Hand-over after visiting a firm that builds end-of-line test cells for small electronic controllers. They need a three-axis Cartesian robot on its own frame, to carry a probe or camera over a product that stands still with its test leads attached. They would take 60 a year.

Travel is 300 mm front to back, 250 mm across and 50 mm down, at 500, 300 and 100 mm/s, each speed reached within 0.1 s. The payload is 1 kg, tool included. Tools up to 60 mm across must clear the machine everywhere. At full reach the payload may lower the tool by 0.2 mm at most, and side play at the tool must stay under 0.15 mm.

The test fixture is 350 mm wide and 400 mm deep, and is loaded from the left, so that side must stay open. Fixture and tool together take 440 mm of height.

The cell's deck has four M6 screws from below, on a rectangle 375 mm across and 540 mm deep, standing 6 mm proud. The robot may stand on 650 x 700 mm of deck. Above that it has 950 x 950 mm and 900 mm of height, cables included. Two people lift it in: 35 kg at most.

Their cabinet supplies 200 V three-phase, 24 V and CAN, and has a stop relay and room for motor amplifiers. IEC 60204-1 applies. When a stop cuts the power, the tool must not sink. All cables unplug at the robot, and no plug may fit a wrong socket.

It runs two shifts in a dry hall, with dust and clipped wire ends falling on it.

Aim for 4,500 euros factory cost, without amplifiers. We build small linear axes and have our own machine shop. One-off tooling must stay under 10,000 euros, and our two fitters have no measuring machine to align axes with.

---

**What the open left side decides**

The fixture stands still and comes in from the left. A portal with uprights on both sides would carry the cross axis best, but its left row stands where the operator loads. A fixed portal over a moving table fails too: 400 mm of fixture plus 300 mm of travel is 700 mm, the whole depth of the deck before any frame is added, and the test leads would have to move. So I put three posts in one row on the right, a beam on top with the long axis X, and let Y reach out over the base from X's carriage. Z hangs on Y.

The price is an overhang. At full reach the rod stands 317 mm from the middle of X. Payload and Z unit, about 2.0 kg with the brake, give 2.0 x 9.81 x 0.317 = 6.2 N m there. With Y's own weight I estimate 14.3 N m of roll on the X carriage. Everything on the carriage weighs about 8 kg.

Height follows from the 440 mm. With the top of the beam at 500 mm, the rod's end comes down to 504 mm above the deck, or 492 mm above the 12 mm base plate.

**Carrying the overhang**

For X I buy a guide set of size 33: a U-shaped steel rail 60 x 23 mm and 400 mm long, whose inner block is also the nut of the 10 x 10 mm ball screw. Its ball rows lie 37.6 mm apart, so 14.3 N m puts about 380 N on each side. Separate rails and a separate screw would have to be aligned by fitters who cannot measure them.

The same steel section along Y's 486 mm bed would weigh 2.9 kg, all of it overhanging. An aluminium channel with a wide miniature rail weighs about 1.5 kg, so Y gets that, with two blocks 46 mm apart and an 8 x 12 mm screw. The Y rail, the guide blocks and the tables are pushed against milled datum walls, and two dowels each locate the X rail, the bracket between X and Y, the Y base and the plate behind Z. What squareness is left is shimmed behind the Y base.

The frame must also take the X motor's jerk. Its 540 N peak acts 523 mm above the plate: 282 N m, or 94 N m for each of three posts. Each post is 60 mm T-slot profile, 458 mm long, with an M10 screw in each end and two gusseted brackets at its foot. The beam is milled, with a 17 mm land that seats the rail. Pockets from below leave 13 mm under the rail.

**Three drives on one budget**

X reaches 500 mm/s at 3000 rpm. Its 8 kg need 40 N to get there in 0.1 s. A 100 W servo with 0.32 N m gives 0.32 x 2π / 0.010 x 0.9 = 181 N.

Y moves about 3 kg and needs 9 N. Here the cost aim decides: a stepper with an encoder on 24 V, not a second servo. A stepper runs out of voltage first. The 12 mm lead keeps 300 mm/s at 1500 rpm, where the winding generates about 18.5 V. An 8 mm lead would need 2250 rpm and 28 V, more than the supply has. At speed, 0.19 N m gives 90 N.

For Z a third slide would bring a guide and a moving cable down beside the tool. I use a rod actuator: a 12 mm stainless rod, driven by a 6 x 2.5 mm ball screw inside a body 32 mm wide. It lifts about 1.1 kg, so it needs 12 N; the small stepper is rated for 40 N. The payload turns this screw back with only 9.81 x 0.0025 / 2π = 4 mN m. The motor's detent torque and the rod wiper may hold that at rest, but can't be trusted to stop a screw that turns. So the Z motor carries a spring-applied brake of 0.1 N m on its back, which costs 0.1 kg at the end of the arm. It closes when the stop relay cuts the 24 V, and the Z driver opens it only once the winding holds.

Each screw has a preloaded pair of angular contact bearings at the motor end. On X and Y the far end floats in a 696 bearing. Urethane bumpers stand 2 mm beyond each end of travel on X and Y, and rubber washers 1 mm beyond on Z. X has an absolute encoder. Y and Z home by creeping against their stops, which saves sensors and their cables.

**Keeping wire ends out**

Bellows would need their folded length at both ends of the travel. I close X and Y with two side covers and a 0.1 mm magnetic stainless strip over the slot between them. Three rollers in each table lift the strip over the table and lay it back.

**Making sixty**

Moulds for four caps alone would use up much of the tooling money, so the caps are milled from acetal, and the table covers and the hood over the Z driver board are printed in PA12. Long pieces of constant section pay for simple dies: side covers, motor covers and the Y channel are 6063 extrusions, cut and drilled in jigs. The side covers are alike at both ends, so one piece serves left and right. Posts and foot brackets are sawn from catalogue profile. Housings, tables, the beam and the bracket between X and Y are milled from 6061. Spacers, retainers and the rod are turned from stainless 303, the rod's guides from bronze. Trays and the connector panel are folded from 2 mm sheet. Guides, screws, motors, bearings, couplings and energy chains are bought.

**Cables, assembly and service**

The Y and Z cables run in a chain of 75 mm radius that trails behind the X carriage, away from the tool. The Z cable first runs behind Y in a chain of 38 mm radius. That is 7.5 diameters or more for the 10 and 5 mm cables. All end on a panel at the rear post, in four connectors with 4, 7, 9 and 5 pins.

Brackets go onto the posts first, then posts, beam and X rail. X is closed up in place; Y and Z are built on the bench. Y's screws are reached from behind, and Z's from above and below Y, so Z comes off alone, and Y comes off with Z on it. A lid over each slide's coupling gives access to its clamp screws.

**Check against the brief**

- Travel of 300, 250 and 50 mm: met. Speeds, and 0.1 s to reach them: met by calculation.
- 1 kg payload: met; all three drives have margin.
- Tool 60 mm across: met. The rod's axis passes 34.5 mm from the X side cover, which allows 68 mm.
- Sag of 0.2 mm: to be tested. I estimate 0.09 mm with tight joints.
- Side play of 0.15 mm: to be tested. The rod has 0.02 mm at most in guides 41 mm apart and stands out 70 mm, so its end has 0.02 + 2 x 0.02 x 70 / 41 = 0.09 mm. Looser fits, with about 0.05 mm in each guide, would give 0.05 + 2 x 0.05 x 70 / 41 = 0.22 mm, and how far a bush closes when it is pressed in is uncertain. So rod and guide ring are only 0.005 mm under size. The bush is honed to suit its rod once it is pressed in and before the rod follows, and the ring is ground to suit its body, which costs machine time. A tool 50 mm long brings the play to 0.02 + 2 x 0.02 x 120 / 41 = 0.14 mm, and any play in the ball nuts adds to that. Only 0.01 mm is left for them, and a tool over 63 mm long misses by this sum. So the nuts have to be specified without play, and the buyer asked for the longest tool, before release.
- Fixture of 350 x 400 mm, left side open: met. The plate is free over 490 x 518 mm; holes to fix the fixture have still to be agreed.
- 440 mm of height: met, with 492 mm. For a probe to touch its work, a stack of only 440 mm has to be raised by 52 to 102 mm. The model has no riser; who supplies it, and how high, is a question to the buyer.
- Deck screws: met; the holes lie 375 x 540 mm apart, and the threads are 7 mm deep for 6 mm of screw. Deck area: met, 550 x 620 mm.
- Space above: met, about 825 x 850 x 815 mm with cable loops. The motors overhang the plate to the right and rear, with their cable loops by about 275 and 230 mm; the buyer must confirm that the 950 x 950 mm reaches that far there.
- 35 kg: met on an estimate of 27 to 31 kg, to be weighed.
- Cabinet supplies: met. The X amplifier and Y driver stand in the cabinet; Z carries its own driver, on 24 V and CAN.
- IEC 60204-1: to be tested. The X motor housing is earthed, and toothed washers bond its cover.
- Tool must not sink without power: met by calculation once the brake has closed. The payload turns the Z screw with 4 mN m, and the brake holds 100 mN m. How far the tool runs on before that isn't shown, and has to be worked out from the brake's closing time.
- Plugs: met, no two alike.
- Dust, and two-shift life: to be tested. Wire ends could short the Z driver board if it lay bare on top of its case. A hood closes it above and on three sides, and its plugs leave at the back under a 4 mm eave.
- 4,500 euros and the tooling limit: not costed. Steppers on Y and Z, homing without sensors, catalogue profile and the absence of moulds serve them, but the parts and the five extrusion dies still need prices.
- Fitting without a measuring machine: to be tested. Dowels and datum walls serve it, but Y's final squareness still needs a square and shims.

The model that follows has no holes for the fixture yet; the customer has to give their pattern.

design.py (build123d, millimetres) builds the pieces and their assembly, and ends with product, the parts list, where each made piece names the folder of its shop programs. Its other words: bodies: what moves as one, the first standing still; joins: how the copies of a body hold; joints: a tree, each at 0 in the pose drawn; stops: copies that meet at the end of a range; couples: gears, screws, belts and cables; cables: drawn only; order: each copy with the way it comes from, and how far; show: about six seconds of the product at work; bends: pressed aside as the other moves; yearly: how many are made in a year; spec: the ratings, loads, sizes and flows of such a product; drives: what moves each axis; tools: tool points with their payload; unit: two parts of one bought reducer or screw; tolerances: datums, sizes and fits that matter, by piece. Part 1 of 3:

FILE: design.py
"""Three-axis Cartesian robot on a frame: X 300 mm on the beam, Y 250 mm cantilevered over the plate, Z 50 mm by a rod."""
import math
from collections import namedtuple
from functools import cache
from types import SimpleNamespace as Sizes

from build123d import *


# Frame. The origin is the plate's front right corner.
PLATE_W, PLATE_L, PLATE_T = 550, 620, 12
HOST_HOLES = [(x, y) for x in (-535, -160) for y in (40, 580)]  # M6 from the host machine
HOST_RUNOUT = 2  # pitches drilled past their thread, so that the drill's point doesn't mark the top face
RELIEF_X, RELIEF_Y, RELIEF_DEPTH, RELIEF_R = ((-520, -355), (-340, -175)), ((30, 295), (325, 590)), 6.5, 6.25  # the plate stands on its rim and two ribs
BEAM_POCKET_W, BEAM_POCKET_L, BEAM_POCKET_DEPTH, BEAM_POCKET_R = 36, 200, 34, 8.25  # underneath, between the posts
STAND_H, POST, BEAM_T = 500, 60, 30
LAND_W, LAND_L, LAND_H = 50, 560, 17  # the black step on the beam that carries the X actuator
POST_L = STAND_H - PLATE_T - BEAM_T
ROW_X = -POST / 2
POST_Y = (POST / 2, PLATE_L / 2, PLATE_L - POST / 2)
SLOT_W, SLOT_LIP = 13, 4
SLOT_INSIDE, SLOT_KNEE, SLOT_FLOOR, POST_WALL, POST_CORE = 27.5, 16, 9, 2.3, 8.5
FOOT_L, FOOT_H, FOOT_W, FOOT_T = 78, 135, 42, 13
GUSSET, GUSSET_T = 54, 9.5  # both measured along the legs
WINDOW_R = 1
FOOT_TOE, FOOT_HEEL, FOOT_BOLTS = 65, 23, (74, 120)
FEET = [(0, 90), (0, 180), (1, 90), (1, 270), (2, 180), (2, 270)]  # post, and the way the toe points
EDGE, LEAD_IN, AIR = 0.5, 0.3, 0.3
DOWEL_TIGHT, DOWEL_FREE, DOWEL_IN = 3.99, 4.03, 5  # reamed holes for the 4 x 10 dowels

# Shared by both slides. Their own x runs from the front cap to the motor, their z from the beam or bracket to the table.
CAP_T, CAP_EDGE, REAR_EDGE = 9, 0.8, 1.5
SPIGOT_L, SPIGOT_PLAY, HOOD_SCREW = 8, 0.4, 10  # housing and rear cap reach into the motor cover, which is screwed to both
COVER_T, LIP_T, CROWN, COVER_SCREW = 1.8, 3, 3, 6
MAGNET_W, MAGNET_T, GROOVE_W, GROOVE_DEPTH, MAGNET_IN = 2, 1, 2.4, 1.2, 1
END_T, FLOATING = 12, (6, 15, 5)  # end housing and its 696 bearing
REGISTER, SCREW_WAY = 1.5, 12
NUT_FLANGE, NUT_FLANGE_T, NUT_L, NUT_PITCH = 26, 5, 28, 19
NOSE_W, SHOULDER_T, RETAINER_L, RETAINER_SPIGOT, RETAINER_WALL, RETAINER_PITCH, RETAINER_SLOT = 34, 2, 5, 2, 3, 0.75, (3, 1.2)
BUMPER_D, BUMPER_BORE, BUMPER_SEAT, OVERTRAVEL = 20, 19.5, 3, 2
STOPPER_L, STOPPER_W, STOPPER_H, STOPPER_SCREW = 22, 34, 40, (-8.5, 11)
COUPLING_D, COUPLING_L, COUPLING_HUB, COUPLING_SCREW = 19, 22, 7, 6.5
LID_L, LID_W, LID_T, LID_SCREW, WINDOW = 30, 34, 1, (10, 13.5), (22, 19)
TABLE_L, TABLE_H, TABLE_EAR, TABLE_GAP, TABLE_COVER_L, TABLE_COVER_T, TABLE_COVER_SCREW = 99, 14, 11, 0.6, 104, 2.4, 38
NECK_L, NECK_SCREW, NECK_GRIP, BAY_R, TABLE_DOWEL = 60, 24, 3.5, 3.25, 5
STRIP_T, STRIP_LIFT, STRIP_PLAY = 0.1, 8.5, 0.5  # hard-rolled foil, its rise over the lifting roller, room under the others
STRIP_R, STRIP_ANGLE, STRIP_HOLE = 70, 17, 4  # its way over the roller; the wide holes let its slack be set
ROLLER_D, ROLLER_PIN, ROLLER_BORE, PIN_TIGHT, ROLLER_AT = 6.5, 3, 3.1, 2.99, 45.5  # each pin is pressed into one cheek of the table
CLAMP_L, CLAMP_T = 8, 1
GLAND_THREAD, GLAND_PITCH, GLAND_L = 20, 1.5, 44
SMALL_GLAND_THREAD, SMALL_GLAND_L, SMALL_GLAND_Y, EARTH_Z = 12, 22, -15, 66  # X encoder cable, and the earth screw in the X motor housing

# ahead, behind: from the table's middle to the faces that meet the bumpers; blind: the side that is turned away
X = Sizes(name="X", stroke=300, length=572, width=65, height=66, skirt=15, corner=4, cap_corner=1.5, strip=32, slot=24, sole=LAND_H,
          housing=54, hood=114, hood_bottom=7, hood_top=78, hood_crown=3, cover_screw_z=30, cap_screw=(17, 29), clamp_screw=5.5,
          table=52, pad=52, pad_screw=5, pad_pitch=40,
          bed=60, bed_h=40, floor=24, rib=2.2, axis=35, screw=10, lead=10, ahead=38, behind=38, nose=33, bumper=13, bearing=(8, 19, 6), spacer=12, fine=1, tail=6,
          end_thread=4, end_screws=((25, 22.5), (25, 35.5)), end_dowel=(25, 29), end_grip=32, neck=21, neck_foot=57.5, neck_screws=(-5, 5),
          motor=40, motor_l=80, pilot=30, shaft=8, shaft_l=25, motor_screw=4, motor_pitch=46 / math.sqrt(2), motor_grip=5, gland=(13, 35), blind=1, hood_screw_z=50)
Y = Sizes(name="Y", stroke=250, length=498, width=58, height=62, skirt=0.5, corner=5, cap_corner=3, strip=25, slot=17, sole=0,
          housing=38, hood=174, hood_bottom=AIR, hood_top=63, hood_crown=0.5, gland=(0, 24), cover_screw_z=39, cap_screw=(14, 22), clamp_screw=4.5,
          table=42, pad=36, pad_screw=4, pad_pitch=24,
          bed=52, bed_h=34, floor=9.5, rib=3, axis=36, screw=8, lead=12, nut=18, ahead=62, behind=33, nose=22, bumper=10, bearing=(6, 15, 5), spacer=10, fine=0.75, tail=5,
          end_thread=3, end_screws=((21, 6), (22, 30.5)), end_dowel=(15, 4.5), end_grip=9, neck=15.5, neck_foot=53.5, neck_screws=(0,),
          motor=42, motor_l=80, pilot=22, shaft=5, shaft_l=24, motor_screw=3, motor_pitch=31, motor_grip=60, blind=-1, hood_screw_z=42)
for a in (X, Y):
    a.home = a.length - a.nose - (a.bumper - BUMPER_SEAT) - OVERTRAVEL - a.behind  # the table's middle
    a.stop = a.home - a.stroke - OVERTRAVEL - a.ahead - (a.bumper - BUMPER_SEAT)  # the face that holds the far bumper
    a.core, a.channel = a.width / 2 - a.rib, a.strip + 1
    a.pad_y, a.top = (a.table + a.channel) / 4, a.height + TABLE_H
    a.face = a.housing + SPIGOT_L  # the motor's seat; from here on, measured from the side covers' rear end
    a.coupling = a.face - a.shaft_l - 2
    a.locknut = a.coupling - COUPLING_L / 2 - 6
    a.seat = a.locknut - a.spacer - 2 * a.bearing[2]
X.bed_from, X.bed_to, X.floating = X.stop, X.length - X.nose, BUMPER_SEAT + 1  # floating: how deep the bearing lies in the end housing
Y.bed_from, Y.bed_to, Y.floating = END_T, Y.length, 1
# The table's bridge: length and height over the side covers of each step, from the top down. That of X carries the overhang, and fills the strip's hump
X.bridge, X.roller_gap = ((22, 6), (36, 4.5), (46, 3)), 9.5
Y.bridge, Y.roller_gap = ((34, 4.5),), 9
X.neck_top, Y.neck_top = X.height + X.bridge[-1][1], Y.height - EDGE  # where the counterbores of the table's screws begin

# Guides
X_BLOCK_L, X_BLOCK_W, X_BLOCK_TOP, X_BLOCK_SCREW = 54, 37.4, X.sole + 33, 15  # guide actuator size 33
RAIL_INSIDE, BALL_D, BALL_Y, BALL_Z = 38.4, 3.2, 18.8, (30, 36)
X_RAIL_HOLES = [(X.bed_from + 50 + 100 * k, y) for k in range(4) for y in (-14, 14)]
X_RAIL_DOWELS = (X.bed_from + 25, X.bed_to - 25)
SADDLE_W, COVER_BLOCK_L, COVER_BLOCK_FOOT, COVER_BLOCK_SCREW = 44, 26, 5, (19, 15)
Y_RAIL_START, Y_RAIL_L, Y_RAIL_W, Y_RAIL_H, Y_RAIL_SEAT = 120, 350, 24, 8.5, Y.floor - REGISTER
Y_RAIL_HOLES = [Y_RAIL_START + 15 + 40 * k for k in range(9)]
Y_BLOCKS, Y_BLOCK_L, Y_BLOCK_W, Y_BLOCK_H, Y_BLOCK_SCREW = (-35, 11), 44.5, 40, 14, (7.5, 14)
Y_BASE_WALL, Y_BASE_BULB, HOLDER_W, HOLDER_FOOT = 3, (7, 8), 36, 3

# Adapters
X_START, Y_START = 19, -531  # where the side covers begin
XY_LEFT, XY_RIGHT, XY_FRONT, XY_FACE, XY_BACK, XY_FOOT, XY_H = -145, 30, -27, 32, 46, 13, 73  # from the middle of the X table
XY_SCREWS, XY_SCREW_ROW, XY_DOWELS = (-130, -25), 16, (-116, -25)
XY_MIDDLE = XY_FOOT + EDGE + Y.width / 2
Z_PLATE_W, Z_PLATE_T, Z_PLATE_TOP, Z_PLATE_TABLE = 40, 10, 7, -70.5  # heights from the top of the Z body

# Z actuator. Its origin is on the rod's axis, at the top of the body.
Z_STROKE, Z_BODY_W, Z_BACK, Z_BODY_L, Z_CORNER = 50, 32, 27, 122, 3
Z_FLANGE_T, Z_MOTOR, Z_MOTOR_L, Z_NOTCH = 9, 35, 55, 4
Z_BRAKE_D, Z_BRAKE_L = 30, 26  # on the motor's back, between the heads of its screws; it carries the driver case
Z_PILOT, Z_MOTOR_PITCH, Z_SHAFT, Z_SHAFT_L, Z_REAR_BOSS = 22, 26, 5, 10, 12  # NEMA 14 face
Z_SCREW, Z_LEAD, Z_SCREW_L, Z_TAIL, Z_BEARING, Z_BEARING_TOP, Z_SPACER_L = 6, 2.5, 76, 3, (4, 13, 5), -14, 2.5
Z_ROOM, Z_BORE, Z_KEY_HOLE = 25, 18, 5
Z_COUPLING_D, Z_COUPLING_L, Z_COUPLING_AT, Z_SET_SCREWS = 12, 15, -8.5, (3, 12)
Z_NUT_D, Z_NUT_L, Z_NUT_THREAD, Z_NUT_NOSE, Z_OVERTRAVEL, BUFFER_T = 15, 14, 10, 5, 1, 1
ROD_D, ROD_L, ROD_FLATS, ROD_FLAT_L, ROD_CROSS = 12, 97, 10, 11, 5
ROD_PLAY, HEAD_D, HEAD_L, ROD_BORE, ROD_BORE_L = 0.005, 17.6, 15, 7, 61  # the play holds for bush and guide ring, which are finished to suit rod and body, to 0.02 at most
RING_BORE, RING_SEAT, RING_PRESS, RING_L, RING_LAND = 15.5, 7, 0.03, 20.8, 10
TOOL_PILOT, TOOL_PILOT_L, TOOL_THREAD, TOOL_THREAD_L = 6, 8, 5, 17
KEY_W, KEY_PLAY, KEY_L, KEY_AT, KEY_FLAT = 7, 0.03, 8.5, -11, 8
BUSH_L, BUSH_COLLAR, BUSH_PRESS, WIPER_D, WIPER_L = 13, (21, 4), 0.06, 16, 3  # a heavy press, as the bush is the rod's lower stop
BUSH_BORE = ROD_D  # honed to suit its rod once the bush is in the body
Z_MOUNT = [(x, z) for x in (-11, 11) for z in (-6, 6 - Z_BODY_L)]
CASE_W, CASE_H, CASE_STEP, BOARD_W, BOARD_T, BOARD_SCREW, BOARD_SOCKET = 36, 15, 5, 35, 1.6, 14.5, 9.5
CASE_ROOM, CASE_FLOOR, CASE_BOSS, CASE_SCREW = 33, 3, 3, 11
BOARD_COVER_H, BOARD_COVER_T, BOARD_SKIRT, BOARD_EAVE, BOARD_COVER_BOSS = 10, 1.5, 3, 4, 5
ENCODER_MAGNET, MAGNET_HOLDER_D, MAGNET_HOLDER_L, MAGNET_HOLDER_AT, MAGNET_SEAT, SHAFT_SEAT = (6, 2.5), 9, 9, 2.7, 2, 5
Z_SPIGOT_D = Z_ROOM - 0.04
Z_SHOULDER = Z_BEARING_TOP - 2 * Z_BEARING[2]
Z_SPIGOT = SHOULDER_T - Z_SHOULDER
ROD_TOP = -Z_SPIGOT - BUFFER_T - Z_OVERTRAVEL - Z_NUT_L
Z_DRIVE_L = Z_MOTOR_L + Z_BRAKE_L
Z_MOTOR_TOP = Z_FLANGE_T + Z_DRIVE_L

# Cable ways
SHEET_T, BEND_R, MOTOR_CABLE, BUS_CABLE, CLINCH_HOLE, CLIP_T = 2, 2, 10, 5, 4.2, 1
TRAY_W, TRAY_LIP, TRAY_RIM, Y_TRAY_DROP = 68, 13, 7, 10
X.tray, X.tray_h, X.tray_at, X.tray_screws, X.tray_clips = 165, 85, 495, (15, 60, 105), ((150, SHEET_T, 59), (150, SHEET_T, 37))
Y.tray, Y.tray_h, Y.tray_at, Y.tray_screws, Y.tray_clips = 148, 50, -325, (15, 74, 133), ((40, 52, SHEET_T), (133, 52, SHEET_T))
# Energy chains: outside width and height, bend radius, links, the lane in the tray, the mouths of the fixed and the moving bracket along it, and (cable, offset).
X.chain = Sizes(w=36, h=23, r=75, links=15, pitch=30.5, lane=36, fixed=37, moving=148, cables=((MOTOR_CABLE, -4), (BUS_CABLE, 6)))
Y.chain = Sizes(w=16, h=15, r=38, links=13, pitch=20, lane=28, fixed=55, moving=185, cables=((BUS_CABLE, 0),))
CHAIN_BRACKET_L, CHAIN_EAR = 24, 7
HANGER_W, HANGER_ROOT, HANGER_STEP, HANGER_SCREW = 56, 17, 44, (15, 26)  # from the middle of the X table
ARM_UP, ARM_ROOT, ARM_STRAIGHT, ARM_PAD = 19, (-20, 4), 10, (28, 36)
ARM_SCREWS, ARM_SCREW_Z, Z_PLATE_CLIP = (-14, -2), 12.5, (-1.5, 2.5)
PANEL_Z, PANEL_H, PANEL_X, PANEL_SHELF, PANEL_CUT, PANEL_SCREWS = 110, 240, (-60, 16), 68, 22, (90, 225)  # from the rear post's slot
PANEL_CLIPS = {"X": (2.5, 190), "Encoder": (-2.5, 170), "Y": (-38, 190), "Z": (-36, 170)}  # the nuts of the first two lie in the post's slot
CONNECTORS = {"X": (-2, 22), "Encoder": (-11, 52), "Y": (-44, 22), "Z": (-38, 51)}
CONNECTOR_D, CONNECTOR_L = {"X": 20, "Encoder": 16, "Y": 16, "Z": 16}, 36
CONNECTOR_POLES = {"X": 4, "Encoder": 7, "Y": 9, "Z": 5}  # unlike, so that no plug fits another inlet
EARTH_WASHER, PANEL_WASHER = (3.2, 6, 0.4), (8.4, 15, 0.8)  # their teeth cut through the anodising

X.place = Pos(ROW_X, X_START, STAND_H) * Rot(0, 0, 90)
XY_AT = Vector(ROW_X, X_START + X.home, STAND_H + X.top)
Y.place = Pos(Y_START, XY_AT.Y + XY_FACE, XY_AT.Z + XY_MIDDLE) * Rot(90, 0, 0)
Z_AT = Vector(Y_START + Y.home, XY_AT.Y + XY_FACE - Y.top - Z_PLATE_T - Z_BACK, XY_AT.Z + XY_MIDDLE - Z_PLATE_TABLE)
X.tray_place = Pos(-POST, X.tray_at, STAND_H - X.tray_h) * Rot(0, 0, 90)
Y.tray_place = Pos(Y.tray_at, XY_AT.Y + XY_FACE, XY_AT.Z - Y_TRAY_DROP)
for a in (X, Y):
    a.fixed_end = a.tray_place * Pos(a.chain.fixed, a.chain.lane, SHEET_T)
    a.moving_end = a.tray_place * Pos(a.chain.moving, a.chain.lane, SHEET_T + 2 * a.chain.r)
Y.moving_end = Y.moving_end * Pos(0, 0, Y.chain.h) * Rot(180, 0, 0)  # it hangs under the cable arm

# Holes and standard parts
UP, DOWN, RIGHT, LEFT, BACK, FRONT = (0, 0, 1), (0, 0, -1), (1, 0, 0), (-1, 0, 0), (0, 1, 0), (0, -1, 0)
PITCH = {2: 0.4, 2.5: 0.45, 3: 0.5, 4: 0.7, 5: 0.8, 6: 1, 8: 1.25, 10: 1.5, SMALL_GLAND_THREAD: GLAND_PITCH, GLAND_THREAD: GLAND_PITCH, **dict.fromkeys((16, 18, 22), RETAINER_PITCH)}
CLEARANCE = {2: 2.2, 2.5: 2.7, 3: 3.4, 4: 4.5, 5: 5.5, 8: 9, 10: 11}
COUNTERBORE = {3: 6.2, 4: 8, 5: 9.5, 8: 14, 10: 18}
CAP_HEAD = {2: (3.8, 1.5), 2.5: (4.5, 2), 3: (5.5, 2.5), 4: (7, 3), 5: (8.5, 4), 8: (13, 6), 10: (16, 8)}  # ISO 4762: head, key
BUTTON_HEAD = {3: (5.7, 1.65), 4: (7.6, 2.2), 8: (14, 4.4)}  # ISO 7380: head, height
SMALL_KEY = {3: 2, 4: 2.5, 8: 5, 10: 6}
SUNK_HEAD = 2.24  # ISO 10642
POINT = math.tan(math.radians(20))  # of a 140 degree drill
Holes = namedtuple("Holes", "kind d at way depth through head sunk runout", defaults=(False, 0, 0, 3))


def drilled(d, at, way, depth):
    return Holes("drill", d, at, way, depth, True)


def counterbored(m, at, way, depth, sunk):
    return Holes("drill", CLEARANCE[m], at, way, depth, True, COUNTERBORE[m], sunk)


def countersunk(m, at, way, depth):
    return Holes("sink", CLEARANCE[m], at, way, depth, True, SUNK_HEAD * m)


def tapped(m, at, way, depth, through=False):
    return Holes("tap", m, at, way, depth, through)


def reamed(d, at, way, depth, through=False):
    return Holes("ream", d, at, way, depth, through)


def bored(d, at, way, depth):
    return Holes("bore", d, [at], way, depth)


def recess(d, at, way, depth):
    return Holes("recess", d, [at], way, depth)


def pilot_hole(h):
    """Diameter and depth of the drill that goes before a tap or a reamer."""
    return (h.d - PITCH[h.d], h.depth + (4 if h.through else h.runout) * PITCH[h.d]) if h.kind == "tap" else (round(h.d, 1) - 0.25, h.depth + 1)


def four(p, q):
    return [(i * p, j * q) for i in (-1, 1) for j in (-1, 1)]


def mirrored(half):
    return half + [(-p[0], *p[1:]) for p in reversed(half)]


def rectangle(x0, x1, y0, y1, r=0):
    return [(x0, y0, r), (x1, y0, r), (x1, y1, r), (x0, y1, r)]


def square(side, r):
    return rectangle(-side / 2, side / 2, -side / 2, side / 2, r)


def outline(corners, plane=Plane.XY):
    """A sketch through corners (u, v) or (u, v, radius)."""
    with BuildSketch(plane) as sketch:
        with BuildLine():
            Polyline(*[c[:2] for c in corners], close=True)
        make_face()
        for u, v, *radius in corners:
            if any(radius):
                fillet(sketch.vertices().sort_by_distance((u, v, 0))[0], radius[0])
    return sketch.sketch


def turned(profile, mode=Mode.ADD):
    """Revolves corners (diameter, z) about z."""
    revolve(outline([(d / 2, z) for d, z in profile], Plane.XZ), Axis.Z, mode=mode)


def block(x0, x1, y0, y1, z0, z1, r=0, mode=Mode.ADD):
    extrude(outline(rectangle(x0, x1, y0, y1, r), Plane.XY.offset(z0)), z1 - z0, mode=mode)


def disc(d, start, end, plane=Plane.XY, at=((0, 0),), mode=Mode.ADD):
    with BuildSketch(plane.offset(start)) as sketch:
        with Locations(*at):
            Circle(d / 2)
    extrude(sketch.sketch, end - start, mode=mode)


def hexagon(flats, start, end, mode=Mode.ADD):
    with BuildSketch(Plane.XY.offset(start)) as sketch:
        RegularPolygon(flats / 2, 6, major_radius=False)
    extrude(sketch.sketch, end - start, mode=mode)


def seats(h):
    """Where the heads of the screws in these holes bear."""
    return [Plane(Vector(p) + Vector(h.way) * h.sunk, z_dir=-Vector(h.way)).location for p in h.at]


def cut(holes):
    """Takes each group of holes out of the part that is being built."""
    for h in vars(holes).values():
        wall, floor = [(h.d, 0), (h.d, h.depth)], [(0, h.depth)]
        if h.kind == "sink":
            wall[:1] = [(h.head, 0), (h.d, (h.head - h.d) / 2)]
        elif h.sunk:
            wall[:1] = [(h.head, 0), (h.head, h.sunk), (h.d, h.sunk)]
        elif h.kind in ("ream", "bore"):
            wall[:1] = [(h.d + 2 * LEAD_IN, 0), (h.d, LEAD_IN)]
        if h.kind in ("tap", "ream") and not h.through:
            d, depth = pilot_hole(h)
            floor = [(d, h.depth), (d, depth), (0, depth + POINT * d / 2)]
        with BuildPart() as tool:
            turned([(d, -z) for d, z in [(0, 0), *wall, *floor]])
        with Locations(*seats(h._replace(sunk=0))):
            add(tool.part, mode=Mode.SUBTRACT)


# ---------------------------------------------------------------- Frame
FOOT_PLACES = [Pos(ROW_X, POST_Y[k], PLATE_T) * Rot(0, 0, turn) * Pos(POST / 2, 0, 0) for k, turn in FEET]
RELIEFS = [(*across, *along) for across in RELIEF_X for along in RELIEF_Y]


def base_plate_holes():
    def under(x):
        return [tuple((place * Pos(x, 0, -PLATE_T)).position) for place in FOOT_PLACES]

    return Sizes(post=countersunk(10, [(ROW_X, y, 0) for y in POST_Y], UP, PLATE_T),
                 heel=countersunk(8, under(FOOT_HEEL), UP, PLATE_T),
                 toe=tapped(8, under(FOOT_TOE), UP, PLATE_T, True),
                 host=tapped(6, [(x, y, 0) for x, y in HOST_HOLES], UP, 7)._replace(runout=HOST_RUNOUT))


def make_base_plate():
    with BuildPart() as plate:
        block(-PLATE_W, 0, 0, PLATE_L, 0, PLATE_T, 1)
        chamfer(plate.edges().group_by(Axis.Z)[-1], EDGE)
        for span in RELIEFS:
            block(*span, 0, RELIEF_DEPTH, RELIEF_R, Mode.SUBTRACT)
        cut(base_plate_holes())
    return plate.part


def post_section():
    """Outline with four T-slots, and the four corner cells."""
    half, knee = POST / 2, SLOT_INSIDE / 2
    slot = [(half, SLOT_W / 2, 0.8), (half - SLOT_LIP, SLOT_W / 2, 0.5), (half - SLOT_LIP, knee, 0.5), (SLOT_KNEE, knee, 2), (SLOT_FLOOR, knee - SLOT_KNEE + SLOT_FLOOR, 2)]
    side = [(u, -v, r) for u, v, r in slot] + slot[::-1] + [(half, half, 2)]
    cell = rectangle(knee + POST_WALL, half - POST_WALL, knee + POST_WALL, half - POST_WALL, 1)
    turns = ((1, 0), (0, 1), (-1, 0), (0, -1))
    return [(u * c - v * s, u * s + v * c, r) for c, s in turns for u, v, r in side], [[(u * c - v * s, u * s + v * c, r) for u, v, r in cell] for c, s in turns]


def post_holes():
    return Sizes(foot=tapped(10, [(0, 0, 0)], UP, 24), head=tapped(10, [(0, 0, POST_L)], DOWN, 24))


def make_post():
    rim, cells = post_section()
    with BuildPart() as post:
        extrude(outline(rim), POST_L)
        for cell in cells:
            extrude(outline(cell), POST_L, mode=Mode.SUBTRACT)
        disc(POST_CORE, 0, POST_L, mode=Mode.SUBTRACT)
        cut(post_holes())
    return post.part


def foot_bracket_section():
    rim = [(0, 0, 1), (FOOT_L, 0, 0.5), (FOOT_L, FOOT_T, 0.5), (GUSSET, FOOT_T, 0), (FOOT_T, GUSSET, 0), (FOOT_T, FOOT_H, 0.5), (0, FOOT_H, 0.5)]
    return rim, [(FOOT_T, FOOT_T, WINDOW_R), (GUSSET - GUSSET_T, FOOT_T, WINDOW_R), (FOOT_T, GUSSET - GUSSET_T, WINDOW_R)]


def foot_bracket_holes():
    return Sizes(toe=counterbored(8, [(FOOT_TOE, 0, FOOT_T)], DOWN, FOOT_T, 8.3),
                 post=counterbored(8, [(FOOT_T, 0, z) for z in FOOT_BOLTS], LEFT, FOOT_T, 8.3),
                 heel=tapped(8, [(FOOT_HEEL, 0, 0)], UP, FOOT_T, True))


def make_foot_bracket():
    rim, window = foot_bracket_section()
    with BuildPart() as bracket:
        extrude(outline(rim, Plane.XZ), FOOT_W / 2, both=True)
        extrude(outline(window, Plane.XZ), FOOT_W / 2, both=True, mode=Mode.SUBTRACT)
        cut(foot_bracket_holes())
    return bracket.part


def beam_holes():
    top = BEAM_T + LAND_H
    return Sizes(post=counterbored(10, [(0, y, top) for y in POST_Y[:2]], DOWN, top, LAND_H + 14),
                 rear_post=counterbored(10, [(0, POST_Y[2], BEAM_T)], DOWN, BEAM_T, 14),
                 rail=tapped(4, [(y, X_START + x, top) for x, y, *_ in X_RAIL_HOLES + x_cover_block_holes().beam.at], DOWN, 9),
                 dowel=reamed(DOWEL_TIGHT, [(0, X_START + x, top) for x in X_RAIL_DOWELS], DOWN, DOWEL_IN),
                 tray=tapped(4, [(-POST / 2, X.tray_at + y, BEAM_T - TRAY_RIM) for y in X.tray_screws], RIGHT, 8))


LAND = rectangle(-LAND_W / 2, LAND_W / 2, X_START, X_START + LAND_L, 1)
BEAM_POCKETS = [((near + far - BEAM_POCKET_L) / 2, (near + far + BEAM_POCKET_L) / 2) for near, far in zip(POST_Y, POST_Y[1:])]


def make_beam():
    with BuildPart() as beam:
        block(-POST / 2, POST / 2, 0, PLATE_L, 0, BEAM_T, 1)
        extrude(outline(LAND, Plane.XY.offset(BEAM_T)), LAND_H)
        for span in BEAM_POCKETS:
            block(-BEAM_POCKET_W / 2, BEAM_POCKET_W / 2, *span, 0, BEAM_POCKET_DEPTH, BEAM_POCKET_R, Mode.SUBTRACT)
        cut(beam_holes())
    return beam.part


def make_slot_nut():
    with BuildPart() as nut:
        extrude(outline(mirrored([(7, -13), (11, -9), (11, -SLOT_LIP), (SLOT_W / 2 - 0.3, -SLOT_LIP), (SLOT_W / 2 - 0.3, -0.5)]), Plane.YZ), 10, both=True)
        disc(8, -13, 0, mode=Mode.SUBTRACT)
        turned([(9, -13), (10.5, -13), (10.5, SLOT_FLOOR - POST / 2), (9, SLOT_FLOOR - POST / 2)])  # its spring bears on the slot's floor and keeps it where it is put
    return nut.part


# ---------------------------------------------------------------- Guides
def end_screws(a, x):
    return [(x, side * y, z) for side in (-1, 1) for y, z in a.end_screws]


def round_axis(a, x, pitch):
    return [(x, y, a.axis + z) for y, z in four(pitch / 2, pitch / 2)]


def end_dowels(a, x):
    return [(x, side * a.end_dowel[0], a.end_dowel[1]) for side in (-1, 1)]


def bed_holes(a):
    return Sizes(front=tapped(a.end_thread, end_screws(a, a.bed_from), RIGHT, a.end_thread + 6),
                 rear=tapped(a.end_thread, end_screws(a, a.bed_to), LEFT, a.end_thread + 6),
                 front_dowel=Holes("bore", DOWEL_FREE, end_dowels(a, a.bed_from), RIGHT, DOWEL_IN + 1),
                 rear_dowel=Holes("bore", DOWEL_FREE, end_dowels(a, a.bed_to), LEFT, DOWEL_IN + 1))


def neck_holes(a, depth):
    return tapped(4, [(x, y, a.neck_foot) for x in (-NECK_SCREW, NECK_SCREW) for y in a.neck_screws], DOWN, depth, True)


def register(x0, x1, width, z, side=-1):
    """The box of a groove for a rail, a block or a table's neck, which is pushed against its datum wall on that side."""
    return x0, x1, *sorted((side * width / 2, -side * (width / 2 + AIR))), z, z + REGISTER


def x_rail_holes():
    return Sizes(**vars(bed_holes(X)), beam=counterbored(4, [(x, y, X.floor) for x, y in X_RAIL_HOLES], DOWN, X.floor - X.sole, 4.3))


BALL_ROWS = [(side * BALL_Y, z) for side in (-1, 1) for z in BALL_Z]


def make_x_outer_rail():
    """U-shaped rail with four circular-arc grooves; a hole and a slot take the beam's dowels."""
    section = mirrored([(X.bed / 2, X.sole, 0.5), (X.bed / 2, X.bed_h, 1), (RAIL_INSIDE / 2, X.bed_h, 1), (RAIL_INSIDE / 2, X.floor, 0.5)])
    with BuildPart() as rail:
        extrude(outline(section, Plane.YZ.offset(X.bed_from)), X.bed_to - X.bed_from)
        disc(BALL_D + 0.06, X.bed_from, X.bed_to, Plane.YZ, BALL_ROWS, Mode.SUBTRACT)
        cut(x_rail_holes())
        with BuildSketch(Plane.XY.offset(X.sole)):
            with Locations((X_RAIL_DOWELS[0], 0)):
                Circle(DOWEL_FREE / 2)
            with Locations((X_RAIL_DOWELS[1], 0)):
                SlotOverall(6, DOWEL_FREE)
        extrude(amount=DOWEL_IN + AIR, mode=Mode.SUBTRACT)
    return rail.part


def x_block_holes():
    return Sizes(saddle=tapped(5, [(x, y, X_BLOCK_TOP) for x, y in four(X_BLOCK_SCREW, X_BLOCK_SCREW)], DOWN, 8))


def make_x_inner_block():
    """Guide block and ball nut in one: the screw runs through it between the ball rows."""
    half, side = X_BLOCK_L / 2, X_BLOCK_W / 2
    with BuildPart() as inner:
        block(-half, half, -side, side, X.floor + 1, X_BLOCK_TOP)
        block(-X.ahead, X.behind, 0.3 - side, side - 0.3, X.floor + 1.3, X_BLOCK_TOP - 3, 2)  # ball return caps and seals
        disc(BALL_D, -half, half, Plane.YZ, BALL_ROWS)
        disc(X.screw + 0.1, -X.ahead, X.behind, Plane.YZ, [(0, X.axis)], Mode.SUBTRACT)
        cut(x_block_holes())
    return inner.part


SADDLE_OUTLINE = rectangle(-NECK_L / 2, NECK_L / 2, -SADDLE_W / 2, SADDLE_W / 2, 1)
SADDLE_GROOVES = [register(-NECK_L / 2, NECK_L / 2, X.neck, X.neck_foot), register(-NECK_L / 2, NECK_L / 2, X_BLOCK_W, X_BLOCK_TOP - REGISTER, 1)]


def x_saddle_holes():
    top = X.neck_foot + REGISTER
    return Sizes(guide=counterbored(5, [(x, y, top) for x, y in four(X_BLOCK_SCREW, X_BLOCK_SCREW)], DOWN, top - X_BLOCK_TOP, 5.2),
                 table=neck_holes(X, X.neck_foot - X_BLOCK_TOP))


def make_x_saddle():
    with BuildPart() as saddle:
        extrude(outline(SADDLE_OUTLINE, Plane.XY.offset(X_BLOCK_TOP - REGISTER)), X.neck_foot - X_BLOCK_TOP + 2 * REGISTER)
        for groove in SADDLE_GROOVES:
            block(*groove, mode=Mode.SUBTRACT)
        cut(x_saddle_holes())
    return saddle.part


def y_base_section():
    half, (bulb_w, bulb_h) = Y.bed / 2, Y_BASE_BULB
    return mirrored([(half, 0, 0.5), (half, Y.bed_h, 1), (half - bulb_w, Y.bed_h, 1), (half - bulb_w, Y.bed_h - bulb_h + 2, 1),
                     (half - Y_BASE_WALL, Y.bed_h - bulb_h, 1), (half - Y_BASE_WALL, Y.floor, 1)])


Y_RAIL_GROOVE, Y_GROOVE_R = register(Y.stop + EDGE, Y.length + 14, Y_RAIL_W, Y_RAIL_SEAT), 6.25


def y_base_holes():
    middle = XY_AT.X - Y_START
    return Sizes(**vars(bed_holes(Y)),
                 stopper=tapped(4, [(Y.stop + STOPPER_SCREW[0], side * STOPPER_SCREW[1], 0) for side in (-1, 1)], UP, Y.floor, True),
                 rail=tapped(4, [(x, 0, 0) for x in Y_RAIL_HOLES], UP, Y_RAIL_SEAT, True),
                 mount=tapped(5, [(middle + x, side * XY_SCREW_ROW, 0) for x in XY_SCREWS for side in (-1, 1)], UP, Y.floor, True),
                 dowel=reamed(DOWEL_FREE, [(middle + x, 0, 0) for x in XY_DOWELS], UP, DOWEL_IN + AIR),
                 tray=tapped(4, [(Y.tray_at + x - Y_START, Y.tray_h - Y_TRAY_DROP - TRAY_RIM - XY_MIDDLE, 0) for x in Y.tray_screws], UP, Y_RAIL_SEAT, True))


def make_y_base():
    with BuildPart() as base:
        extrude(outline(y_base_section(), Plane.YZ.offset(Y.bed_from)), Y.bed_to - Y.bed_from)
        block(*Y_RAIL_GROOVE, Y_GROOVE_R, Mode.SUBTRACT)
        cut(y_base_holes())
    return base.part


def y_rail_section(play=0):
    half = Y_RAIL_W / 2 + play
    return mirrored([(half, 0), (half, 4.5 + play), (half - 1.2, 5.7), (half, 6.9 - play), (half, Y_RAIL_H + play)])


def y_rail_holes():
    return Sizes(base=counterbored(4, [(x, 0, Y_RAIL_H) for x in Y_RAIL_HOLES], DOWN, Y_RAIL_H, 4.5))


def make_y_guide_rail():
    with BuildPart() as rail:
        extrude(outline(y_rail_section(), Plane.YZ.offset(Y_RAIL_START)), Y_RAIL_L)
        cut(y_rail_holes())
    return rail.part


def y_block_holes():
    return Sizes(holder=tapped(3, [(x, y, Y_BLOCK_H) for x, y in four(*Y_BLOCK_SCREW)], DOWN, 3.5))


def make_y_guide_block():
    with BuildPart() as guide:
        block(-15.5, 15.5, -Y_BLOCK_W / 2, Y_BLOCK_W / 2, 3, Y_BLOCK_H)
        block(-Y_BLOCK_L / 2, Y_BLOCK_L / 2, 0.3 - Y_BLOCK_W / 2, Y_BLOCK_W / 2 - 0.3, 3.2, Y_BLOCK_H - 0.4, 1.5)  # ball return caps and seals
        extrude(outline(y_rail_section(0.03), Plane.YZ), Y_BLOCK_L, both=True, mode=Mode.SUBTRACT)
        cut(y_block_holes())
    return guide.part


HOLDER_X, HOLDER_BOTTOM, HOLDER_TOP = (NUT_FLANGE_T - Y.ahead, Y.behind), Y_RAIL_SEAT + Y_BLOCK_H, Y.neck_foot + REGISTER
HOLDER_SOLE, HOLDER_BODY = (rectangle(*HOLDER_X, -width / 2, width / 2, 1) for width in (SADDLE_W, HOLDER_W))
HOLDER_GROOVES = [register(*HOLDER_X, Y.neck, Y.neck_foot), register(*HOLDER_X, Y_BLOCK_W, HOLDER_BOTTOM - REGISTER, 1)]


def y_nut_holder_holes():
    front, rear = HOLDER_X
    return Sizes(table=neck_holes(Y, 13),
                 way=drilled(SCREW_WAY, [(front, 0, Y.axis)], RIGHT, rear - front),
                 nut=bored(Y.nut, (front, 0, Y.axis), RIGHT, NUT_L + 1),
                 flange=tapped(3, round_axis(Y, front, NUT_PITCH), RIGHT, 6.5),
                 guide=counterbored(3, [(at + x, y, HOLDER_TOP) for at in Y_BLOCKS for x, y in four(*Y_BLOCK_SCREW)], DOWN, HOLDER_TOP - HOLDER_BOTTOM, 6))


def make_y_nut_holder():
    with BuildPart() as holder:
        extrude(outline(HOLDER_SOLE, Plane.XY.offset(HOLDER_BOTTOM - REGISTER)), REGISTER + HOLDER_FOOT)
        extrude(outline(HOLDER_BODY, Plane.XY.offset(HOLDER_BOTTOM)), HOLDER_TOP - HOLDER_BOTTOM)
        for groove in HOLDER_GROOVES:
            block(*groove, mode=Mode.SUBTRACT)
        cut(y_nut_holder_holes())
    return holder.part


# ---------------------------------------------------------------- Screw drive of a slide
def ball_screw(a):
    """Rolled shaft with ground journals and a locknut thread; z = 0 at the side covers' rear end."""
    front, journal, thread_end, end = a.bed_from - a.floating - a.length, a.bearing[0], a.locknut + 5.5, a.coupling - 2
    tight = FLOATING[0] + 0.005  # k5
    with BuildPart() as screw:
        turned([(0, front - FLOATING[2] - 1), (FLOATING[0] - 1, front - FLOATING[2] - 1), (tight, front - FLOATING[2] - 0.5), (tight, front),
                (FLOATING[0] + 1.6, front), (a.screw, front + 2), (a.screw, a.seat), (journal, a.seat), (journal, thread_end - 0.4), (journal - 0.8, thread_end),
                (a.tail, thread_end), (a.tail, end - 0.5), (a.tail - 1, end), (0, end)])
    return screw.part


def ball_nut(a):
    with BuildPart() as nut:
        block(-NUT_FLANGE / 2, NUT_FLANGE / 2, -NUT_FLANGE / 2, NUT_FLANGE / 2, -NUT_FLANGE_T, 0, 3)
        disc(a.nut - 0.03, 0, NUT_L)
        chamfer(nut.edges().group_by(Axis.Z)[-1], EDGE)
        disc(a.screw + 0.1, -NUT_FLANGE_T, NUT_L, mode=Mode.SUBTRACT)
        disc(CLEARANCE[3], -NUT_FLANGE_T, 0, at=four(NUT_PITCH / 2, NUT_PITCH / 2), mode=Mode.SUBTRACT)
    return nut.part


def cover_block_section(a):
    """What carries the front cap and the front ends of the side covers."""
    return mirrored([(a.bed / 2 - EDGE, a.sole or AIR, 1), (a.core, a.cover_screw_z - 6, 10), (a.core, a.height - 9, 2), (a.strip / 2, a.height - LIP_T - 1, 2)])


X.end_section, Y.end_section = rectangle(-X.bed / 2, X.bed / 2, X.sole + AIR, X_BLOCK_TOP, 1), cover_block_section(Y)


def cover_screw_holes(a, x):
    return dict(near=tapped(3, [(x, -a.core, a.cover_screw_z)], BACK, 7), far=tapped(3, [(x, a.core, a.cover_screw_z)], FRONT, 7))


def cap_screws(a, x):
    return [(x, side * a.cap_screw[0], a.cap_screw[1]) for side in (-1, 1)]


def x_cover_block_holes():
    x, y = COVER_BLOCK_SCREW
    return Sizes(beam=drilled(CLEARANCE[4], [(x, side * y, X.sole + COVER_BLOCK_FOOT) for side in (-1, 1)], DOWN, COVER_BLOCK_FOOT), **cover_block_holes(X))


def cover_block_holes(a):
    return dict(cap=tapped(4, cap_screws(a, 0), RIGHT, END_T, True), **cover_screw_holes(a, COVER_SCREW))


def make_x_cover_block():
    with BuildPart() as body:
        extrude(outline(cover_block_section(X), Plane.YZ), COVER_BLOCK_L)
        block(END_T, COVER_BLOCK_L, -X.width / 2, X.width / 2, X.sole + COVER_BLOCK_FOOT, X.height, mode=Mode.SUBTRACT)
        cut(x_cover_block_holes())
    return body.part


def end_housing_holes(a):
    """That of X also holds the far bumper, that of Y the cap and the covers."""
    own = dict(bumper=bored(BUMPER_BORE, (END_T, 0, a.axis), LEFT, BUMPER_SEAT)) if a is X else cover_block_holes(a)
    return Sizes(bed=counterbored(a.end_thread, end_screws(a, 0), RIGHT, END_T, a.end_thread + EDGE),
                 dowel=reamed(DOWEL_TIGHT, end_dowels(a, END_T), LEFT, DOWEL_IN),
                 way=drilled(SCREW_WAY, [(END_T, 0, a.axis)], LEFT, END_T),
                 seat=bored(FLOATING[1], (END_T + 1 - a.floating, 0, a.axis), LEFT, FLOATING[2] + 2), **own)


def end_housing(a):
    with BuildPart() as housing:
        extrude(outline(a.end_section, Plane.YZ), END_T)
        cut(end_housing_holes(a))
    return housing.part


def hood_section(a, inset=0, corner=3):
    """Outline of the motor cover, or a line that lies inset within it."""
    half, bottom, top, slant = a.width / 2 - inset, a.hood_bottom + inset, a.hood_top - inset, corner - 0.6 * inset
    return mirrored([(half - slant, bottom, 3 - inset), (half, bottom + slant, 3 - inset), (half, top - a.hood_crown, 5 - inset), (LID_W / 2 + 2, top, 20 - inset)])


def spigot_section(a):
    """It lies against the two walls of the motor cover that are screwed to it, and has its play at the other two."""
    shift = SPIGOT_PLAY / 2
    return [(y + a.blind * shift, z - shift, r) for y, z, r in hood_section(a, COVER_T + shift, 3.5)]


def hood_screws(a, x, inset):
    """Places and ways of the three screws at one end of the motor cover."""
    return dict(under=([(x, side * HOOD_SCREW, a.hood_bottom + inset) for side in (-1, 1)], UP),
                flank=([(x, a.blind * (a.width / 2 - inset), a.hood_screw_z)], (0, -a.blind, 0)))


def spigot_holes(a, x):
    return {name: tapped(3, at, way, 7.5) for name, (at, way) in hood_screws(a, x, COVER_T).items()}


def motor_housing_section(a):
    """As the motor cover, with a foot that comes down to the beam or bracket."""
    return mirrored([(a.bed / 2, AIR, 3), (a.width / 2, AIR + (a.width - a.bed) / 2, 3), *hood_section(a)[2:4]])


def nose_section(a):
    """The part of the motor housing under the side covers; its tongue rises through their slot to the strip. On X it meets the rail, on Y it lies in the channel."""
    half, wing, shoulder, tongue = NOSE_W / 2, a.bed_h + 1.5, a.height - 9, a.slot / 2 - EDGE
    foot = [(a.core, a.sole + AIR, 1)] if a is X else [(half, a.axis - half - 1, 3), (half, wing, 4.5), (a.core, wing, 1)]
    return mirrored([*foot, (a.core, shoulder, 2), (tongue, shoulder, 4.5), (tongue, a.height, 0.5)])


def window(a):
    return rectangle(a.coupling - WINDOW[0] / 2, a.coupling + WINDOW[0] / 2, -WINDOW[1] / 2, WINDOW[1] / 2, 4.25)


def clamp_screws(a, x, z):
    return [(x, side * a.clamp_screw, z) for side in (-1, 1)]


def drive_bores(pilot, bearing, face, way, depth):
    """Motor pilot, coupling room, retainer thread and the seat of a bearing pair, all from the motor's face; depth: to the bearings' shoulder."""
    def below(by):
        return tuple(Vector(face) + Vector(way) * by)

    seat, room = 2 * bearing[2] - 0.8, depth - 2 * bearing[2] - RETAINER_L - EDGE
    return dict(pilot=bored(pilot, face, way, 3), room=recess(pilot - 1, face, way, room),
                retainer=tapped(bearing[1] + RETAINER_WALL, [below(room)], way, 5 * RETAINER_PITCH), seat=bored(bearing[1], below(depth - seat), way, seat))


def motor_housing_holes(a):
    joint = a.bed_to - a.length
    earth = dict(earth=tapped(3, [(a.face, 0, EARTH_Z)], LEFT, 6.5)) if a is X else {}
    return Sizes(**drive_bores(a.pilot, a.bearing, (a.face, 0, a.axis), LEFT, a.face - a.seat),  # X: 40 mm servo flange; Y: NEMA 17
                 motor=tapped(a.motor_screw, round_axis(a, a.face, a.motor_pitch), LEFT, 2 * a.motor_screw + 0.5),
                 bed=counterbored(a.end_thread, end_screws(a, a.face), LEFT, a.face - joint, a.face - joint - a.end_grip),
                 dowel=reamed(DOWEL_TIGHT, end_dowels(a, joint), RIGHT, DOWEL_IN),
                 way=drilled(a.bearing[1] - RETAINER_WALL, [(-a.nose, 0, a.axis)], RIGHT, a.nose + a.seat),
                 bumper=bored(BUMPER_BORE, (-a.nose, 0, a.axis), RIGHT, BUMPER_SEAT),
                 lid=tapped(3, [(a.coupling + x, y, a.hood_top) for x, y in four(*LID_SCREW)], DOWN, 6),
                 clamp=tapped(3, clamp_screws(a, -CAP_T / 2, a.height), DOWN, 8),
                 **cover_screw_holes(a, -COVER_SCREW), **spigot_holes(a, a.housing + SPIGOT_L / 2), **earth)


def motor_housing(a):
    with BuildPart() as housing:
        extrude(outline(motor_housing_section(a), Plane.YZ), a.housing)
        extrude(outline(spigot_section(a), Plane.YZ.offset(a.housing)), SPIGOT_L)
        chamfer(housing.edges().group_by(Axis.X)[-1], EDGE)
        extrude(outline(nose_section(a), Plane.YZ), -a.nose)
        extrude(outline(window(a), Plane.XY.offset(a.axis)), a.hood_top - a.axis, mode=Mode.SUBTRACT)
        cut(motor_housing_holes(a))
    return housing.part


def retainer_profile(bearing):
    """Outside of the threaded ring that clamps the outer rings; z = 0 bears on them."""
    spigot, major = bearing[1] - 0.1, bearing[1] + RETAINER_WALL
    return [(spigot, 0), (spigot, RETAINER_SPIGOT), (major - 2 * LEAD_IN, RETAINER_SPIGOT), (major, RETAINER_SPIGOT + LEAD_IN), (major, RETAINER_L)]


def bearing_retainer(bearing):
    bore, (slot_w, slot_depth) = bearing[1] - RETAINER_WALL, RETAINER_SLOT
    with BuildPart() as retainer:
        turned([(bore, 0), *retainer_profile(bearing), (bore, RETAINER_L)])
        block(-bearing[1], bearing[1], -slot_w / 2, slot_w / 2, RETAINER_L - slot_depth, RETAINER_L, mode=Mode.SUBTRACT)  # for the tube key
    return retainer.part


def ring(bore, outside, length):
    with BuildPart() as sleeve:
        turned([(bore, 0), (outside, 0), (outside, length), (bore, length)])
    return sleeve.part


def spacer_sizes(a):
    return a.bearing[0] + 0.1, a.bearing[0] + 2.6, a.spacer


def stopper_holes():
    return Sizes(way=drilled(SCREW_WAY, [(0, 0, Y.axis - Y.floor)], LEFT, STOPPER_L),
                 seat=bored(BUMPER_BORE, (0, 0, Y.axis - Y.floor), LEFT, BUMPER_SEAT),
                 bed=counterbored(4, [(STOPPER_SCREW[0], side * STOPPER_SCREW[1], STOPPER_H) for side in (-1, 1)], DOWN, STOPPER_H, 8.5))


STOPPER_SECTION = rectangle(-STOPPER_W / 2, STOPPER_W / 2, 0, STOPPER_H, 1)


def make_stopper():
    with BuildPart() as stopper:
        extrude(outline(STOPPER_SECTION, Plane.YZ), -STOPPER_L)
        cut(stopper_holes())
    return stopper.part


def make_x_bumper():
    return ring(SCREW_WAY, BUMPER_D, X.bumper)


def make_y_bumper():
    return ring(SCREW_WAY, BUMPER_D, Y.bumper)


def coupling_holes():
    hubs = (COUPLING_HUB / 2, COUPLING_L - COUPLING_HUB / 2)
    return Sizes(head=Holes("drill", CLEARANCE[2.5], [(-10, COUPLING_SCREW, z) for z in hubs], RIGHT, 10, True, 5, 8),
                 thread=tapped(2.5, [(0.4, COUPLING_SCREW, z) for z in hubs], RIGHT, 8, True))


def coupling(a):
    """Slit coupling with a clamp hub at each end."""
    r, far = COUPLING_D / 2, COUPLING_L - COUPLING_HUB
    with BuildPart() as body:
        turned([(a.tail, 0), (COUPLING_D, 0), (COUPLING_D, COUPLING_L), (a.shaft, COUPLING_L), (a.shaft, far), (9, far), (9, COUPLING_HUB), (a.tail, COUPLING_HUB)])
        for z, side in ((COUPLING_HUB, 1), (COUPLING_L / 2 - 0.4, -1), (far - 0.8, 1)):
            block(-r, r, *sorted((-6 * side, r * side)), z, z + 0.8, mode=Mode.SUBTRACT)
        for z in (0, far):
            block(-0.4, 0.4, 0, r, z, z + COUPLING_HUB, mode=Mode.SUBTRACT)
        cut(coupling_holes())
    return body.part


MOTOR_PLUG, MOTOR_PLUG_L = 8, 8  # power and encoder plugs on the motor's back


def motor(a):
    """z = 0 is the flange; the body and its encoder lie toward +z."""
    half, corners = a.motor / 2, four(a.motor_pitch / 2, a.motor_pitch / 2)
    with BuildPart() as case:
        block(-half, half, -half, half, 0, 60, 4)
        disc(a.motor - 6, 60, a.motor_l)
        disc(a.pilot - 0.03, -2, 0)
        for y in (-MOTOR_PLUG, MOTOR_PLUG):
            block(-4, 4, y - 6, y + 6, a.motor_l, a.motor_l + MOTOR_PLUG_L, 1)
            block(-5.5, -4, y - 1.5, y + 1.5, a.motor_l, a.motor_l + MOTOR_PLUG_L - 2)  # key and latch
        disc(CLEARANCE[a.motor_screw], 0, a.motor_grip, at=corners, mode=Mode.SUBTRACT)
        disc(COUNTERBORE[a.motor_screw] + 1, a.motor_grip, a.motor_l, at=corners, mode=Mode.SUBTRACT)
        disc(a.shaft + 0.06, -2, 50, mode=Mode.SUBTRACT)
    return case.part


def motor_shaft(a):
    with BuildPart() as shaft:
        disc(a.shaft, -a.shaft_l, 49.9)
        chamfer(shaft.edges().group_by(Axis.Z)[0], EDGE)
    return shaft.part


LID_OUTLINE = rectangle(-LID_L / 2, LID_L / 2, -LID_W / 2, LID_W / 2, 2)


def make_coupling_lid():
    with BuildPart() as lid:
        extrude(outline(LID_OUTLINE), LID_T)
        disc(CLEARANCE[3], 0, LID_T, at=four(*LID_SCREW), mode=Mode.SUBTRACT)
    return lid.part


# ---------------------------------------------------------------- Table, strip and covers of a slide
def rollers(a):
    """The middle one lifts the strip over the table's bridge, the outer two lay it down."""
    low = a.height + STRIP_T + STRIP_PLAY + ROLLER_D / 2
    return [(0, a.height + STRIP_LIFT - ROLLER_D / 2), (-ROLLER_AT, low), (ROLLER_AT, low)]


def roller_sizes(a):
    return ROLLER_BORE, ROLLER_D, a.channel - 1.5


def table_holes(a):
    neck_h = a.neck_top - a.neck_foot
    return Sizes(neck=counterbored(4, [(x, y, a.neck_top) for x in (-NECK_SCREW, NECK_SCREW) for y in a.neck_screws], DOWN, neck_h, neck_h - NECK_GRIP),
                 pad=tapped(a.pad_screw, [(x, y, a.top) for x, y in four(a.pad_pitch / 2, a.pad_y)], DOWN, TABLE_H - TABLE_GAP, True),
                 dowel=reamed(DOWEL_TIGHT, [(TABLE_DOWEL, side * a.pad_y, a.top) for side in (-1, 1)], DOWN, DOWEL_IN),
                 cover=tapped(3, [(x, y, a.height + TABLE_EAR) for x, y in four(TABLE_COVER_SCREW, a.pad_y)], DOWN, TABLE_EAR - TABLE_GAP, True),
                 near=reamed(PIN_TIGHT, [(x, -a.table / 2, z) for x, z in rollers(a)], BACK, (a.table - a.channel) / 2, True),
                 far=drilled(ROLLER_BORE, [(x, a.table / 2, z) for x, z in rollers(a)], FRONT, (a.table - a.channel) / 2))


def roller_bays(a):
    """Boxes (x0, x1, floor, top): the middle roller's bay parts the bridge, whose ends step down to the bays of the outer two."""
    end, levels = TABLE_L / 2 + a.roller_gap, [a.height + high for _, high in a.bridge] + [a.height - EDGE]
    steps = [(length / 2, end, floor, top) for (length, _), top, floor in zip(a.bridge, levels, levels[1:])]
    return [(-x1, -x0, *span) for x0, x1, *span in steps] + [(-a.roller_gap / 2, a.roller_gap / 2, levels[-1], levels[0])] + steps

def table(a):
    """The neck rises through the covers' slot; a bridge under the lifted strip carries the two cheeks with their pads."""
    with BuildPart() as body:
        block(-NECK_L / 2, NECK_L / 2, -a.neck / 2, a.neck / 2, a.neck_foot, a.height + TABLE_GAP, 1)
        block(-TABLE_L / 2, TABLE_L / 2, -a.table / 2, a.table / 2, a.height + TABLE_GAP, a.height + TABLE_EAR, 1)
        block(-a.pad / 2, a.pad / 2, -a.table / 2, a.table / 2, a.height + TABLE_EAR, a.top)
        block(-TABLE_L / 2, TABLE_L / 2, -a.channel / 2, a.channel / 2, a.height + a.bridge[0][1], a.top, mode=Mode.SUBTRACT)
        for x0, x1, floor, _ in roller_bays(a):
            block(x0, x1, -a.channel / 2, a.channel / 2, floor, a.top, BAY_R, Mode.SUBTRACT)
        cut(table_holes(a))
    return body.part


def table_cover_holes(a):
    return Sizes(table=countersunk(3, [(x, y, TABLE_EAR + TABLE_COVER_T) for x, y in four(TABLE_COVER_SCREW, a.pad_y)], DOWN, TABLE_COVER_T))


def table_cover(a):
    """Shuts in the rollers and leaves the pads bare; z = 0 at the top of the side covers."""
    half = a.table / 2
    with BuildPart() as cover:
        block(-TABLE_COVER_L / 2, TABLE_COVER_L / 2, -half - 2, half + 2, 1, TABLE_EAR + TABLE_COVER_T, 2.5)
        chamfer(cover.edges().group_by(Axis.Z)[-1], 0.6)
        block(-TABLE_L / 2 - EDGE, TABLE_L / 2 + EDGE, -half - AIR, half + AIR, 0, TABLE_EAR, 1, Mode.SUBTRACT)
        for side in (-1, 1):
            block(-a.pad / 2 - AIR, a.pad / 2 + AIR, *sorted((side * (a.channel / 2 - AIR), side * (half + AIR))), TABLE_EAR, TABLE_H, mode=Mode.SUBTRACT)
        cut(table_cover_holes(a))
    return cover.part


def strip_ramp():
    """Length of the straight between the strip's arcs."""
    slope = math.radians(STRIP_ANGLE)
    return (STRIP_LIFT - 2 * STRIP_R * (1 - math.cos(slope))) / math.sin(slope)


def strip_clamps(a):
    return (-CAP_T / 2, a.length - CAP_T / 2)


def sealing_strip(a):
    """z = 0 at the top of the side covers."""
    slope, (front, rear) = math.radians(STRIP_ANGLE), strip_clamps(a)
    foot = 2 * STRIP_R * math.sin(slope) + strip_ramp() * math.cos(slope) - STRIP_R * math.tan(slope / 2)

    def face(off):
        z, x = STRIP_T / 2 + off, foot + off * math.tan(slope / 2)
        return [(front - CLAMP_L / 2, z), (a.home - x, z, STRIP_R - off), (a.home, z + x * math.tan(slope), STRIP_R + off), (a.home + x, z, STRIP_R - off), (rear + CLAMP_L / 2, z)]

    with BuildPart() as strip:
        extrude(outline(face(-STRIP_T / 2) + face(STRIP_T / 2)[::-1], Plane.XZ), a.strip / 2, both=True)
        disc(STRIP_HOLE, 0, STRIP_T, at=[p[:2] for x in (front, rear) for p in clamp_screws(a, x, 0)], mode=Mode.SUBTRACT)
    return strip.part


def strip_clamp_outline(a):
    return rectangle(-CLAMP_L / 2, CLAMP_L / 2, -a.strip / 2, a.strip / 2, 1)


def strip_clamp(a):
    with BuildPart() as clamp:
        extrude(outline(strip_clamp_outline(a)), CLAMP_T)
        disc(CLEARANCE[3], 0, CLAMP_T, at=clamp_screws(a, 0, 0), mode=Mode.SUBTRACT)
    return clamp.part


def side_cover_section(a):
    out, inside, lip, top, rib = a.width / 2, a.width / 2 - COVER_T, a.slot / 2, a.height, a.cover_screw_z
    groove, flat = lip + MAGNET_IN, a.strip / 2 + 1.5
    return [(inside, a.skirt, 0.5), (out, a.skirt, 0.5), (out, top - CROWN, a.corner), (flat, top, 10),
            (groove + GROOVE_W, top), (groove + GROOVE_W, top - GROOVE_DEPTH), (groove, top - GROOVE_DEPTH), (groove, top), (lip, top, 0.4), (lip, top - LIP_T, 0.4),
            (flat - 1, top - LIP_T, 1), (flat + 1, top - 2.1, 1), (inside, top - CROWN - 1.5, a.corner - COVER_T),
            (inside, rib + 6, 1), (a.core, rib + 4.5, 1), (a.core, rib - 4.5, 1), (inside, rib - 6, 1)]


def side_cover_holes(a):
    return Sizes(ends=countersunk(3, [(side * (a.length / 2 - COVER_SCREW), a.width / 2, a.cover_screw_z) for side in (-1, 1)], FRONT, a.rib))


def side_cover(a):
    """Alike at both ends, so that one piece serves both sides."""
    with BuildPart() as cover:
        extrude(outline(side_cover_section(a), Plane.YZ), a.length / 2 - AIR, both=True)
        cut(side_cover_holes(a))
    return cover.part


def magnet_strip(a):
    with BuildPart() as magnet:
        block(1 - a.length / 2, a.length / 2 - 1, -MAGNET_W / 2, MAGNET_W / 2, 0, MAGNET_T)
    return magnet.part


def front_cap_section(a):
    return mirrored([(a.width / 2, a.skirt, a.cap_corner), *side_cover_section(a)[2:4]])


def front_cap_holes(a):
    return Sizes(housing=Holes("drill", CLEARANCE[4], cap_screws(a, -CAP_T), RIGHT, CAP_T, True, 9, 3.5),
                 clamp=tapped(3, clamp_screws(a, -CAP_T / 2, a.height), DOWN, 8))


def front_cap(a):
    with BuildPart() as cap:
        extrude(outline(front_cap_section(a), Plane.YZ), -CAP_T)
        chamfer(cap.edges().group_by(Axis.X)[0], CAP_EDGE)
        cut(front_cap_holes(a))
    return cap.part


def motor_cover_holes(a):
    ends = dict(front=SPIGOT_L / 2, rear=a.hood - SPIGOT_L / 2)
    return Sizes(**{f"{end}_{name}": drilled(CLEARANCE[3], at, way, COVER_T) for end, x in ends.items() for name, (at, way) in hood_screws(a, x, 0).items()})


def motor_cover(a):
    with BuildPart() as cover:
        extrude(outline(hood_section(a), Plane.YZ), a.hood)
        extrude(outline(hood_section(a, COVER_T), Plane.YZ), a.hood, mode=Mode.SUBTRACT)
        cut(motor_cover_holes(a))
    return cover.part


def rear_cap_holes(a):
    encoder = dict(encoder=tapped(SMALL_GLAND_THREAD, [(CAP_T, SMALL_GLAND_Y, a.axis)], LEFT, CAP_T + SPIGOT_L, True)) if a is X else {}
    return Sizes(gland=tapped(GLAND_THREAD, [(CAP_T, *a.gland)], LEFT, CAP_T + SPIGOT_L, True), **spigot_holes(a, -SPIGOT_L / 2), **encoder)


def rear_cap(a):
    with BuildPart() as cap:
        extrude(outline(hood_section(a), Plane.YZ), CAP_T)
        chamfer(cap.edges().group_by(Axis.X)[-1], REAR_EDGE)
        extrude(outline(spigot_section(a), Plane.YZ), -SPIGOT_L)
        chamfer(cap.edges().group_by(Axis.X)[0], EDGE)
        cut(rear_cap_holes(a))
    return cap.part


def make_small_cable_gland():
    with BuildPart() as gland:
        turned([(0, -8), (SMALL_GLAND_THREAD, -8), (SMALL_GLAND_THREAD, 5.5), (16.8, 5.5), (16.8, SMALL_GLAND_L), (0, SMALL_GLAND_L)])
        fillet(gland.edges().group_by(Axis.Z)[-1], 4)
        hexagon(15, 0, 3.5)
        disc(BUS_CABLE + 0.2, -8, SMALL_GLAND_L, mode=Mode.SUBTRACT)
    return gland.part


def make_cable_gland():
    with BuildPart() as gland:
        turned([(0, -10), (GLAND_THREAD, -10), (GLAND_THREAD, 0), (24, 0), (24, 17), (30, 17), (30, GLAND_L), (0, GLAND_L)])
        fillet(gland.edges().group_by(Axis.Z)[-1], 8)
        hexagon(27, 0, 11)
        disc(MOTOR_CABLE + 0.2, -10, GLAND_L, mode=Mode.SUBTRACT)
    return gland.part


# ---------------------------------------------------------------- The slides' own pieces
def make_x_end_housing():
    return end_housing(X)


def make_x_motor_housing():
    return motor_housing(X)


def make_x_bearing_retainer():
    return bearing_retainer(X.bearing)
